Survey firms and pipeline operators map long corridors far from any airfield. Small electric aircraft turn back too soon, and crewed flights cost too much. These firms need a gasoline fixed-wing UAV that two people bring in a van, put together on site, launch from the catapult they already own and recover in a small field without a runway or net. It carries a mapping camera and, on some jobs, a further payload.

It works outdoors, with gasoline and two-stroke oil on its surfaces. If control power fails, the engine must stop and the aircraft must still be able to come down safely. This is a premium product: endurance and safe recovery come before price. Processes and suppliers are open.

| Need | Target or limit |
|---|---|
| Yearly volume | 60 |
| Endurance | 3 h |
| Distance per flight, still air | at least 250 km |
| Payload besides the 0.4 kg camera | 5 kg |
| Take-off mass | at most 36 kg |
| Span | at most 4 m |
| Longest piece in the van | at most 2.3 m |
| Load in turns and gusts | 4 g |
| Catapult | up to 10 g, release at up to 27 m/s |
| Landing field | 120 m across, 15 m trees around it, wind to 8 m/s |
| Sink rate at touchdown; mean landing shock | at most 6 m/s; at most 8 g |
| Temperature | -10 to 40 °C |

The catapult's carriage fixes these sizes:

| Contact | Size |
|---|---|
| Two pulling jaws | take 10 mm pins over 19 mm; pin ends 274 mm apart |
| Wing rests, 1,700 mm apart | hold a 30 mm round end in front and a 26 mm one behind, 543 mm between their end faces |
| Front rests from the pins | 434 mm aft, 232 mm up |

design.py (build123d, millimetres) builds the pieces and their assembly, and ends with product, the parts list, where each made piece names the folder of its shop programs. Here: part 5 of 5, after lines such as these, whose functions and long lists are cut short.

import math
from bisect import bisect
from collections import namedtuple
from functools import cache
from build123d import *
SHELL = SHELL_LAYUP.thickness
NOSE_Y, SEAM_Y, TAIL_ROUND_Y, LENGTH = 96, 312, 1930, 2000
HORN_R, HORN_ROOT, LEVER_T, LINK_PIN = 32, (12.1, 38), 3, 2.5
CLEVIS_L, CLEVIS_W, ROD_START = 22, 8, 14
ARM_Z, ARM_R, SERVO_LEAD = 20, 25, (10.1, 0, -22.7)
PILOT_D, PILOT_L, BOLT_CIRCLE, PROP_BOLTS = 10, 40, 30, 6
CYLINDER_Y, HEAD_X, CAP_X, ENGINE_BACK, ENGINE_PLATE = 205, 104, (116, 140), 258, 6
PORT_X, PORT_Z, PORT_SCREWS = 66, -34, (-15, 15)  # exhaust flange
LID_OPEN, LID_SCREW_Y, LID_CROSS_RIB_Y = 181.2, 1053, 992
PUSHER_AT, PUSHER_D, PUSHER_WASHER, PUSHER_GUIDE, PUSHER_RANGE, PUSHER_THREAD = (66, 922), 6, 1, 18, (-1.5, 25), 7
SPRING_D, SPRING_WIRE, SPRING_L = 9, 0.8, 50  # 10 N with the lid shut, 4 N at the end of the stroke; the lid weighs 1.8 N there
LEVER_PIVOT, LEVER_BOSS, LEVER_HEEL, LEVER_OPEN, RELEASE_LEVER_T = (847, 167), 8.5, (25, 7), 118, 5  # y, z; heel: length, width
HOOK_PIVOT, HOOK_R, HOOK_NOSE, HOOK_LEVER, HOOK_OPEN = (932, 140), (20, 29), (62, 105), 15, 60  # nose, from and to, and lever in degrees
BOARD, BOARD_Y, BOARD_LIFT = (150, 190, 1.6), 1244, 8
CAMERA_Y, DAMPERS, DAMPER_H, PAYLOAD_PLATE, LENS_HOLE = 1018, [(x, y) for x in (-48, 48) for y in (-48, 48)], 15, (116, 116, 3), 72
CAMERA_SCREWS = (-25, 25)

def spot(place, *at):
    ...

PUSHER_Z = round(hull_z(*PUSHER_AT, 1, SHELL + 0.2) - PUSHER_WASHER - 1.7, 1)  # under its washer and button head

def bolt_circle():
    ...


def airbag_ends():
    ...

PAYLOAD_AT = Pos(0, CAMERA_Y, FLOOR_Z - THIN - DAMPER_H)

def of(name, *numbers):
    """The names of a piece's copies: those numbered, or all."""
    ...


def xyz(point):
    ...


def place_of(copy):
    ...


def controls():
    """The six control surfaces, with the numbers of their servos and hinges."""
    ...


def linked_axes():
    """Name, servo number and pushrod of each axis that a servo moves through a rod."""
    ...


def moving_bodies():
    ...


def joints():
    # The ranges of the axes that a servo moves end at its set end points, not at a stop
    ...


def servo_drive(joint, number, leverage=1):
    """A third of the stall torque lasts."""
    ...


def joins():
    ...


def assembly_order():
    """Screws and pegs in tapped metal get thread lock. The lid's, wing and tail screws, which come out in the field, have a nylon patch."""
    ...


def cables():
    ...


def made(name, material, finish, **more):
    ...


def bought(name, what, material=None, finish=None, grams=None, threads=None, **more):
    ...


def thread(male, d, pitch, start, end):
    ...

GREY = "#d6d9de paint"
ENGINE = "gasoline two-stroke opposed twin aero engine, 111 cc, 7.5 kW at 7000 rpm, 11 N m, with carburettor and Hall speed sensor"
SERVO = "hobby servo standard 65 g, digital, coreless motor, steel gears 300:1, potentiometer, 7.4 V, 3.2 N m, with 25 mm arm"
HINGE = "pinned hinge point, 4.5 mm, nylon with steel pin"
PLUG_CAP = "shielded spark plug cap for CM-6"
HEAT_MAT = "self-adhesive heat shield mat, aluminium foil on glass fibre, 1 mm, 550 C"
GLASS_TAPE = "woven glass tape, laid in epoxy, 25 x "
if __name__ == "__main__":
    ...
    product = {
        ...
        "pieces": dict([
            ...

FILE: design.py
            made("Release bracket", "plywood", "plywood"),
            made("Wing screw guide", "aluminium 6061-T6", "aluminium"),
            made("Window bezel", "PA12", "black plastic"),
            made("Hinge block", "plywood", "plywood"),
            made("Aileron hinge block", "plywood", "plywood"),
            made("Flap horn rib", "plywood", "plywood"),
            made("Aileron horn rib", "plywood", "plywood"),
            made("Ruddervator horn rib", "plywood", "plywood"),
            bought("Engine", ENGINE, "aluminium", "dark grey paint", 2380,
                   [thread(False, 10, 1, (s * HEAD_X, CYLINDER_Y, 0), (s * (HEAD_X - 12), CYLINDER_Y, 0)) for s in (1, -1)]
                   + [thread(False, 5, 0.8, (s * PORT_X, CYLINDER_Y + y, PORT_Z), (s * PORT_X, CYLINDER_Y + y, PORT_Z + 13)) for s in (1, -1) for y in PORT_SCREWS]),
            bought("Crankshaft", ENGINE, "steel", "steel", 410, [thread(False, 5, 0.8, PILOT_L, 24)] + [thread(False, 5, 0.8, (x, y, 0), (x, y, -15)) for x, y in bolt_circle()]),
            bought("Throttle lever", ENGINE, "steel", "zinc steel", 12),
            bought("Left silencer", "welded silencer for a 55 cc cylinder, left", "aluminium", "black paint", 155),
            bought("Right silencer", "welded silencer for a 55 cc cylinder, right", "aluminium", "black paint", 155),
            bought("Spark plug", "spark plug CM-6, M10 x 1", "steel", "zinc steel", 15, [thread(True, 10, 1, 0, -9)]),
            bought("Plug cap", PLUG_CAP, "stainless steel", "stainless steel", 20),
            bought("Plug cap boot", PLUG_CAP, "silicone", "black rubber", 3),
            bought("Engine mount", "flanged anti-vibration bush 25 x 11, collar 15, bore 10, 60 Shore A", "silicone", "black rubber", 6),
            bought("Mount washer", "large washer M6, 25 x 1.5", "steel", "zinc steel", 5.4),
            bought("Propeller", "two-blade propeller 620 x 380, laminated beech, varnished", "beech", "#dba04a paint", 210),
            bought("Servo case", SERVO, "aluminium", "#8c1d34 paint", 61),
            bought("Servo output", SERVO, "aluminium", "dark grey paint", 4),
            bought("Clevis", "clevis M3 for a 3 mm horn", "aluminium", "aluminium", 1.5, [thread(False, 3, 0.5, (CLEVIS_L, 0, 0), (12, 0, 0))]),
            bought("Surface pushrod", "ROD M3x70"),
            bought("Throttle pushrod", "ROD M3x120"),
            bought("Release pushrod", "ROD M3x30"),
            bought("Hinge fork", HINGE, "PA6", "dark grey plastic", 0.5),
            bought("Hinge blade", HINGE, "PA6", "dark grey plastic", 0.4),
            bought("Wing joiner", "roll-wrapped carbon tube 40 x 34, ground to 39.7 h9, 980 long, ends chamfered", "carbon fibre", "black plastic", 505),
            bought("Wing pin", "carbon rod 10 x 200", "carbon fibre", "black plastic", 24),
            bought("Spar cap", "pultruded carbon strip 10 x 2 x 1000", "carbon fibre", "black plastic", 31),
            bought("Tail pin", "ISO2338 6x30"),
            bought("Socket dowel", "ISO2338 5x14"),
            bought("Left wing nose tape", GLASS_TAPE + "1620", "fabric", "white fabric", 20),
            bought("Right wing nose tape", GLASS_TAPE + "1620", "fabric", "white fabric", 20),
            bought("Tail nose tape", GLASS_TAPE + "510", "fabric", "white fabric", 6),
            bought("Front deck tape", GLASS_TAPE + "46", "fabric", "white fabric", 1),
            bought("Rear deck tape", GLASS_TAPE + "505", "fabric", "white fabric", 6),
            bought("Front belly tape", GLASS_TAPE + "412", "fabric", "white fabric", 5),
            bought("Rear belly tape", GLASS_TAPE + "550", "fabric", "white fabric", 7),
            bought("Heat shield", HEAT_MAT, "glass fibre", "aluminium", 30),
            bought("Left cowl liner", HEAT_MAT + ", cut to the left template", "glass fibre", "aluminium", 14),
            bought("Right cowl liner", HEAT_MAT + ", cut to the right template", "glass fibre", "aluminium", 14),
            bought("Wing socket", "keyed circular socket, 6 poles of 7 A and an air way", "PA6", "black plastic", 6),
            bought("Wing plug", "keyed circular plug, 6 poles of 7 A and an air way", "PA6", "black plastic", 6),
            bought("Tail lead socket", "keyed circular socket, 3 poles, 7 A", "PA6", "black plastic", 5),
            bought("Tail lead plug", "keyed circular plug, 3 poles, 7 A", "PA6", "black plastic", 5),
            bought("Socket bush", "rubber sleeve 22 x 16 x 6, chloroprene, 40 Shore A", "rubber", "black rubber", 1.3),
            bought("Cover nut", "bonded self-locking nut plate M3", "stainless steel", "stainless steel", 1.4, [thread(False, 3, 0.5, 0, 4.5)]),
            bought("Wing tee nut", "tee nut M6 x 7, four prongs", "steel", "zinc steel", 4, [thread(False, 6, 1, -5.5, 1.5)]),
            bought("Hatch nut", "bonded self-locking nut plate M4", "stainless steel", "stainless steel", 2.5, [thread(False, 4, 0.7, 0, 6)]),
            bought("Pitot tube", "pitot probe for 3 mm hose", "aluminium", "aluminium", 14),
            bought("Static port", "flush static port for 3 mm hose", "aluminium", GREY, 1),
            bought("Tank stopper", "gasoline tank stopper with feed, filler and vent nipples", "rubber FKM", "black rubber", 28),
            bought("Fuel filter", "bulkhead fuel filter for 3 mm hose", "aluminium", "aluminium", 8, [thread(True, 12, 1, 0, -17)]),
            bought("Filter nut", "ISO4035 M12x1"),
            bought("Fuelling valve", "self-sealing fuelling valve for gasoline, bulkhead M12 x 1, elbow nipple", "aluminium", "aluminium", 16, [thread(True, 12, 1, -SHELL, 9)]),
            bought("Valve nut", "ISO4035 M12x1"),
            bought("Tank strap", "hook-and-loop strap 25 x 700", "fabric", "red fabric", 16),
            bought("Battery strap", "hook-and-loop strap 25 x 330", "fabric", "red fabric", 7),
            bought("Ignition strap", "hook-and-loop strap 25 x 220", "fabric", "red fabric", 4),
            bought("Grommet", "rubber grommet for a 10 mm hole, 10 x 7, 1.5 mm panel", "rubber", "black rubber", 0.7, flexible=True),
            bought("Plug lead grommet", "split rubber grommet for a 24 mm hole, 24 x 5, 2.5 mm panel", "rubber", "black rubber", 4),
            bought("Harness grommet", "rubber grommet for a 22 mm hole, 22 x 18, 6 mm panel", "rubber", "black rubber", 2, flexible=True),
            bought("Firewall grommet", "split sleeve grommet with one flange, for a 12 mm hole and a 3 mm lead, chloroprene", "rubber", "black rubber", 1.5),
            bought("Lid hinge", "aramid hinge tape 25 x 80", "fabric", GREY, 1),
            bought("Lanyard eye", "eye nut M4", "stainless steel", "stainless steel", 7, [thread(False, 4, 0.7, 0, 10.5)]),
            bought("Pusher washer", "large washer M3, 12 x 1", "stainless steel", "stainless steel", 0.8),
            bought("Cheek spacer", "spacer sleeve 8 x 5.1 x 6", "stainless steel", "stainless steel", 1.4),
            bought("Hook shim", "shim washer DIN 988, 8 x 14 x 1.2", "stainless steel", "stainless steel", 1),
            bought("Riser link", "oval link 6 x 22 x 42, grade 80", "steel", "zinc steel", 28),
            bought("Parachute pack", "parachute, 14 m2, packed in its bag with its riser", "fabric", "orange fabric", 1450),
            bought("Pilot chute", "pilot chute, 0.75 m, folded, with its bridle", "fabric", "red fabric", 50),
            bought("Airbag pack", "landing airbag 900 x 450 x 350 with vents, packed in its box with cover and switched blower, 24 V 50 W", "ABS", GREY, 330,
                   [thread(False, 4, 0.7, tuple(end.position), tuple(spot(end, 0, 0, -10))) for end in airbag_ends()]),
            bought("Flight battery", "lithium-ion battery 6S2P of 21700 cells, 22.2 V 10 Ah, with protection board, thermistor and XT90-S anti-spark socket", "battery", "blue plastic", 900),
            bought("Battery plug", "keyed plug XT90, 45 A", "PA6", "yellow plastic", 8),
            bought("Ignition battery", "lithium polymer battery 2S 7.4 V 3.3 Ah, with balancing protection board, thermistor and EC2 socket", "battery", "blue plastic", 160),
            bought("Ignition plug", "keyed plug EC2, 20 A", "PA6", "blue plastic", 1.5),
            bought("Reserve battery", "lithium polymer battery 3S 11.1 V 0.55 Ah, 15 A, with balancing protection board, thermistor and XT30 socket", "battery", "blue plastic", 55),
            bought("Reserve plug", "keyed plug XT30, 15 A", "PA6", "yellow plastic", 1),
            bought("Ignition module", "capacitor ignition module for two cylinders, 7.4 V 6 W", "aluminium", "aluminium", 170),
            bought("Kill switch", "optically isolated ignition kill switch, 7.4 V 3 A", "ABS", "black plastic", 14),
            bought("Ignition switch", "sealed toggle switch, 30 V 5 A", "steel", "chrome", 6, [thread(True, 6, 0.75, -1.5, 5)]),
            bought("Autopilot", "autopilot with inertial units, compass, and pitot and static pressure sensors, 5 V 3 W", "ABS", "orange plastic", 75),
            bought("RTK receiver", "RTK/PPK satellite receiver with logger, 5 V 1 W", "aluminium", "aluminium", 40),
            bought("Data radio", "data radio 900 MHz, 5 V 5 W", "aluminium", "black paint", 55),
            bought("Control receiver", "manual-control receiver 2.4 GHz, 5 V 0.5 W", "ABS", "black plastic", 14),
            bought("Satellite antenna", "multi-band satellite antenna", "ASA", "white plastic", 70),
            bought("Whip antenna", "whip antenna 900 MHz, bulkhead mount", "PA6", "black plastic", 14, [thread(True, 6, 0.75, 0, -9)]),
            bought("Camera", "mapping camera, 61 megapixels, with 35 mm lens, 12 V 6 W", "aluminium", "black paint", 420, [thread(False, 4, 0.7, (x, 0, 0), (x, 0, 7)) for x in CAMERA_SCREWS]),
            bought("Camera window", "optical window 65 x 2, anti-reflection coated", "glass", "clear", 17),
            bought("Payload damper", "rubber buffer mount 20 x 15 M6, two studs 18 mm", "zinc steel", "black rubber", 21, [thread(True, 6, 1, 0, -18), thread(True, 6, 1, DAMPER_H, DAMPER_H + 18)]),
            bought("Board standoff", "hexagon standoff M3 x 8 + 8, male and female", "brass", "brass", 2, [thread(True, 3, 0.5, 0, -8), thread(False, 3, 0.5, BOARD_LIFT, 2)]),
            bought("Frame bolt", "ISO4762 M6x40"),
            bought("Engine bolt", "ISO4762 M6x90"),
            bought("Wing screw", "ISO4762 M6x70"),
            bought("Launch bar bolt", "ISO4762 M6x40"),
            bought("Hook pivot", "ISO4762 M5x25"),
            bought("Lever pivot", "ISO4762 M5x25"),
            bought("Pivot nut", "ISO7040 M5"),
            bought("Propeller bolt", "ISO4762 M5x45"),
            bought("Silencer screw", "ISO4762 M5x45"),
            bought("Buffer screw", "ISO4762 M4x20", finish="blackened steel"),
            bought("Tail screw", "ISO4762 M4x20"),
            bought("Camera screw", "ISO4762 M4x8"),
            bought("Clevis screw", "ISO4762 M2.5x12"),
            bought("Spinner screw", "ISO7380 M5x60", finish="blackened steel"),
            bought("Hatch screw", "ISO7380 M4x12"),
            bought("Rear hatch screw", "ISO7380 M4x12", finish=GREY),
            bought("Bulkhead screw", "ISO4762 M4x14"),
            bought("Cowl screw", "ISO7380 M3x6"),
            bought("Board screw", "ISO7380 M3x6"),
            bought("Cover screw", "ISO7380 M3x12"),
            bought("Pusher screw", "ISO7380 M3x6"),
            bought("Servo screw", "TAPPING 2.9x9.5"),
            bought("Tray screw", "TAPPING 2.9x13"),
            bought("Frame nut", "ISO7040 M6"),
            bought("Damper nut", "ISO7040 M6"),
            bought("Clevis screw nut", "ISO10511 M2.5"),
            bought("Board nut", "ISO10511 M3"),
            bought("Panel nut", "ISO4035 M6x0.75"),
            bought("Clevis lock nut", "ISO4032 M3"),
            bought("Frame washer", "ISO7089 M6"),
            bought("Hatch washer", "large washer M4, 12 x 1", "stainless steel", "dark grey paint", 0.8),
            bought("Rear hatch washer", "large washer M4, 12 x 1", "stainless steel", GREY, 0.8),
            bought("Bulkhead washer", "large washer M4, 12 x 1", "stainless steel", "stainless steel", 0.8),
            bought("Insert", "INSERT M4x6"),
            bought("Latch insert", "INSERT M4x6"),
            bought("Cowl insert", "INSERT M3x4"),
        ]),
        "bodies": moving_bodies(),
        "joins": joins(),
        "joints": joints(),
        "loops": [{"between": [name + " rod", name], "at": xyz(place_of(f"Clevis-{2 * n}").origin), "axis": list(place_of(f"Clevis-{2 * n}").z_dir)} for name, n, _ in linked_axes()],
        "stops": [{"joint": "parachute lid", "at": 0, "between": ["Parachute lid-1", "Deck sill-1"]},
                  {"joint": "parachute lid", "at": LID_OPEN, "between": ["Parachute lid-1", "Left tail fairing-1"]},
                  {"joint": "release lever", "at": 0, "between": ["Riser link-1", "Release cheek-1"]},
                  {"joint": "release lever", "at": LEVER_OPEN, "between": ["Release lever-1", "Centre sleeve-1"]},
                  *({"joint": "lid pusher", "at": at, "between": [copy, "Latch bracket-1"]} for at, copy in zip(PUSHER_RANGE, of("Pusher washer")))],
        "followers": [{"joint": "lid pusher", "between": ["Pusher screw-1", "Parachute lid-1"], "toward": 1}],
        "springs": [{"copy": "Lid spring-1", "from": ["airframe", xyz((*PUSHER_AT, PUSHER_Z - SPRING_L))], "to": ["lid pusher", xyz((*PUSHER_AT, PUSHER_Z))]}],
        "drives": [{"joint": "propeller", "by": ["Engine-1", "Crankshaft-1"], "rated": 10, "peak": 11, "speed": 42000, "brake": False},
                   *(servo_drive(c.name, c.number, HORN_R / ARM_R) for c in controls()),
                   servo_drive("throttle", 7), servo_drive("canopy release", 8), servo_drive("lid latch", 9)],
        "tools": [{"on": "Payload plate-1", "at": xyz(PAYLOAD_AT.position), "payload_kg": 5}],
        # It has no undercarriage: while the engine runs on the ground, the catapult's carriage holds it by pegs and pods
        "stands": False,
        # Rails: 22.2 V from the flight battery through a 20 A fuse (14 A with seven servos stalled) to the power board. Each converter there has its own fuse:
        #   7.4 V 5 A, six times: one for each flap, aileron and ruddervator servo, which stalls at up to 5 A
        #   7.4 V 5 A: throttle, kill switch
        #   12 V 3 A: camera
        #   22.2 V, 4 A fuse: airbag blower. If the flight battery fails, a step-up converter, 24 V 3 A, feeds it from the reserve battery;
        #     that converter starts only when the flight battery's side is below 15 V, and a diode keeps its current from flowing back there
        # Two more are fed through diodes from the flight battery or, if that fails, from the 11.1 V reserve battery:
        #   7.4 V 5 A: lid latch and canopy release, which never move together
        #   5 V 3 A: autopilot, and through it RTK receiver, data radio and control receiver
        # The servos' plugs are latched and bear 8.5 A a contact; no two plugs on the board are alike.
        # Each servo has its driver and potentiometer inside; the autopilot's pulse reaches it through the board and its three-core lead,
        # in the wings by way of the root plugs. Ignition, 7.4 V 1 A: its own battery, outside switch, optical kill switch, module,
        # two shielded plug leads; either switch, or loss of control power, stops the engine. The Hall sensor's lead goes to the module.
        "cables": cables(),
        "order": assembly_order(),
        "show": [{"move": {"propeller": 720, "throttle": 30, "left flap": -30, "right flap": -30}, "seconds": 1.2, "steady": True},
                 {"move": {"propeller": 1800, "left aileron": 30, "right aileron": -5, "left ruddervator": 45, "right ruddervator": -5}, "seconds": 1, "steady": True},
                 {"move": {"propeller": 2880, "left aileron": -5, "right aileron": 30, "left ruddervator": -5, "right ruddervator": 45, "left flap": 0, "right flap": 0}, "seconds": 1, "steady": True},
                 {"move": {"propeller": 3600, "throttle": -35, "left aileron": 10, "right aileron": 10, "left ruddervator": 20, "right ruddervator": 20}, "seconds": 1.2},
                 {"move": {"lid latch": 90}, "seconds": 0.4},
                 {"move": {"parachute lid": LID_OPEN}, "seconds": 0.8},
                 {"move": {"canopy release": -HOOK_OPEN}, "seconds": 0.3},
                 {"move": {"release lever": LEVER_OPEN}, "seconds": 0.3}],
        # As drawn it weighs 22.2 kg with its camera, and 31.6 kg with a full tank and 5 kg of payload.
        "spec": {"size": [3500, LENGTH, None], "grams": 23000, "volts": 22.2, "watts": 55, "run_hours": 3, "use": "aircraft, outdoor", "rpm": 7000},
    }
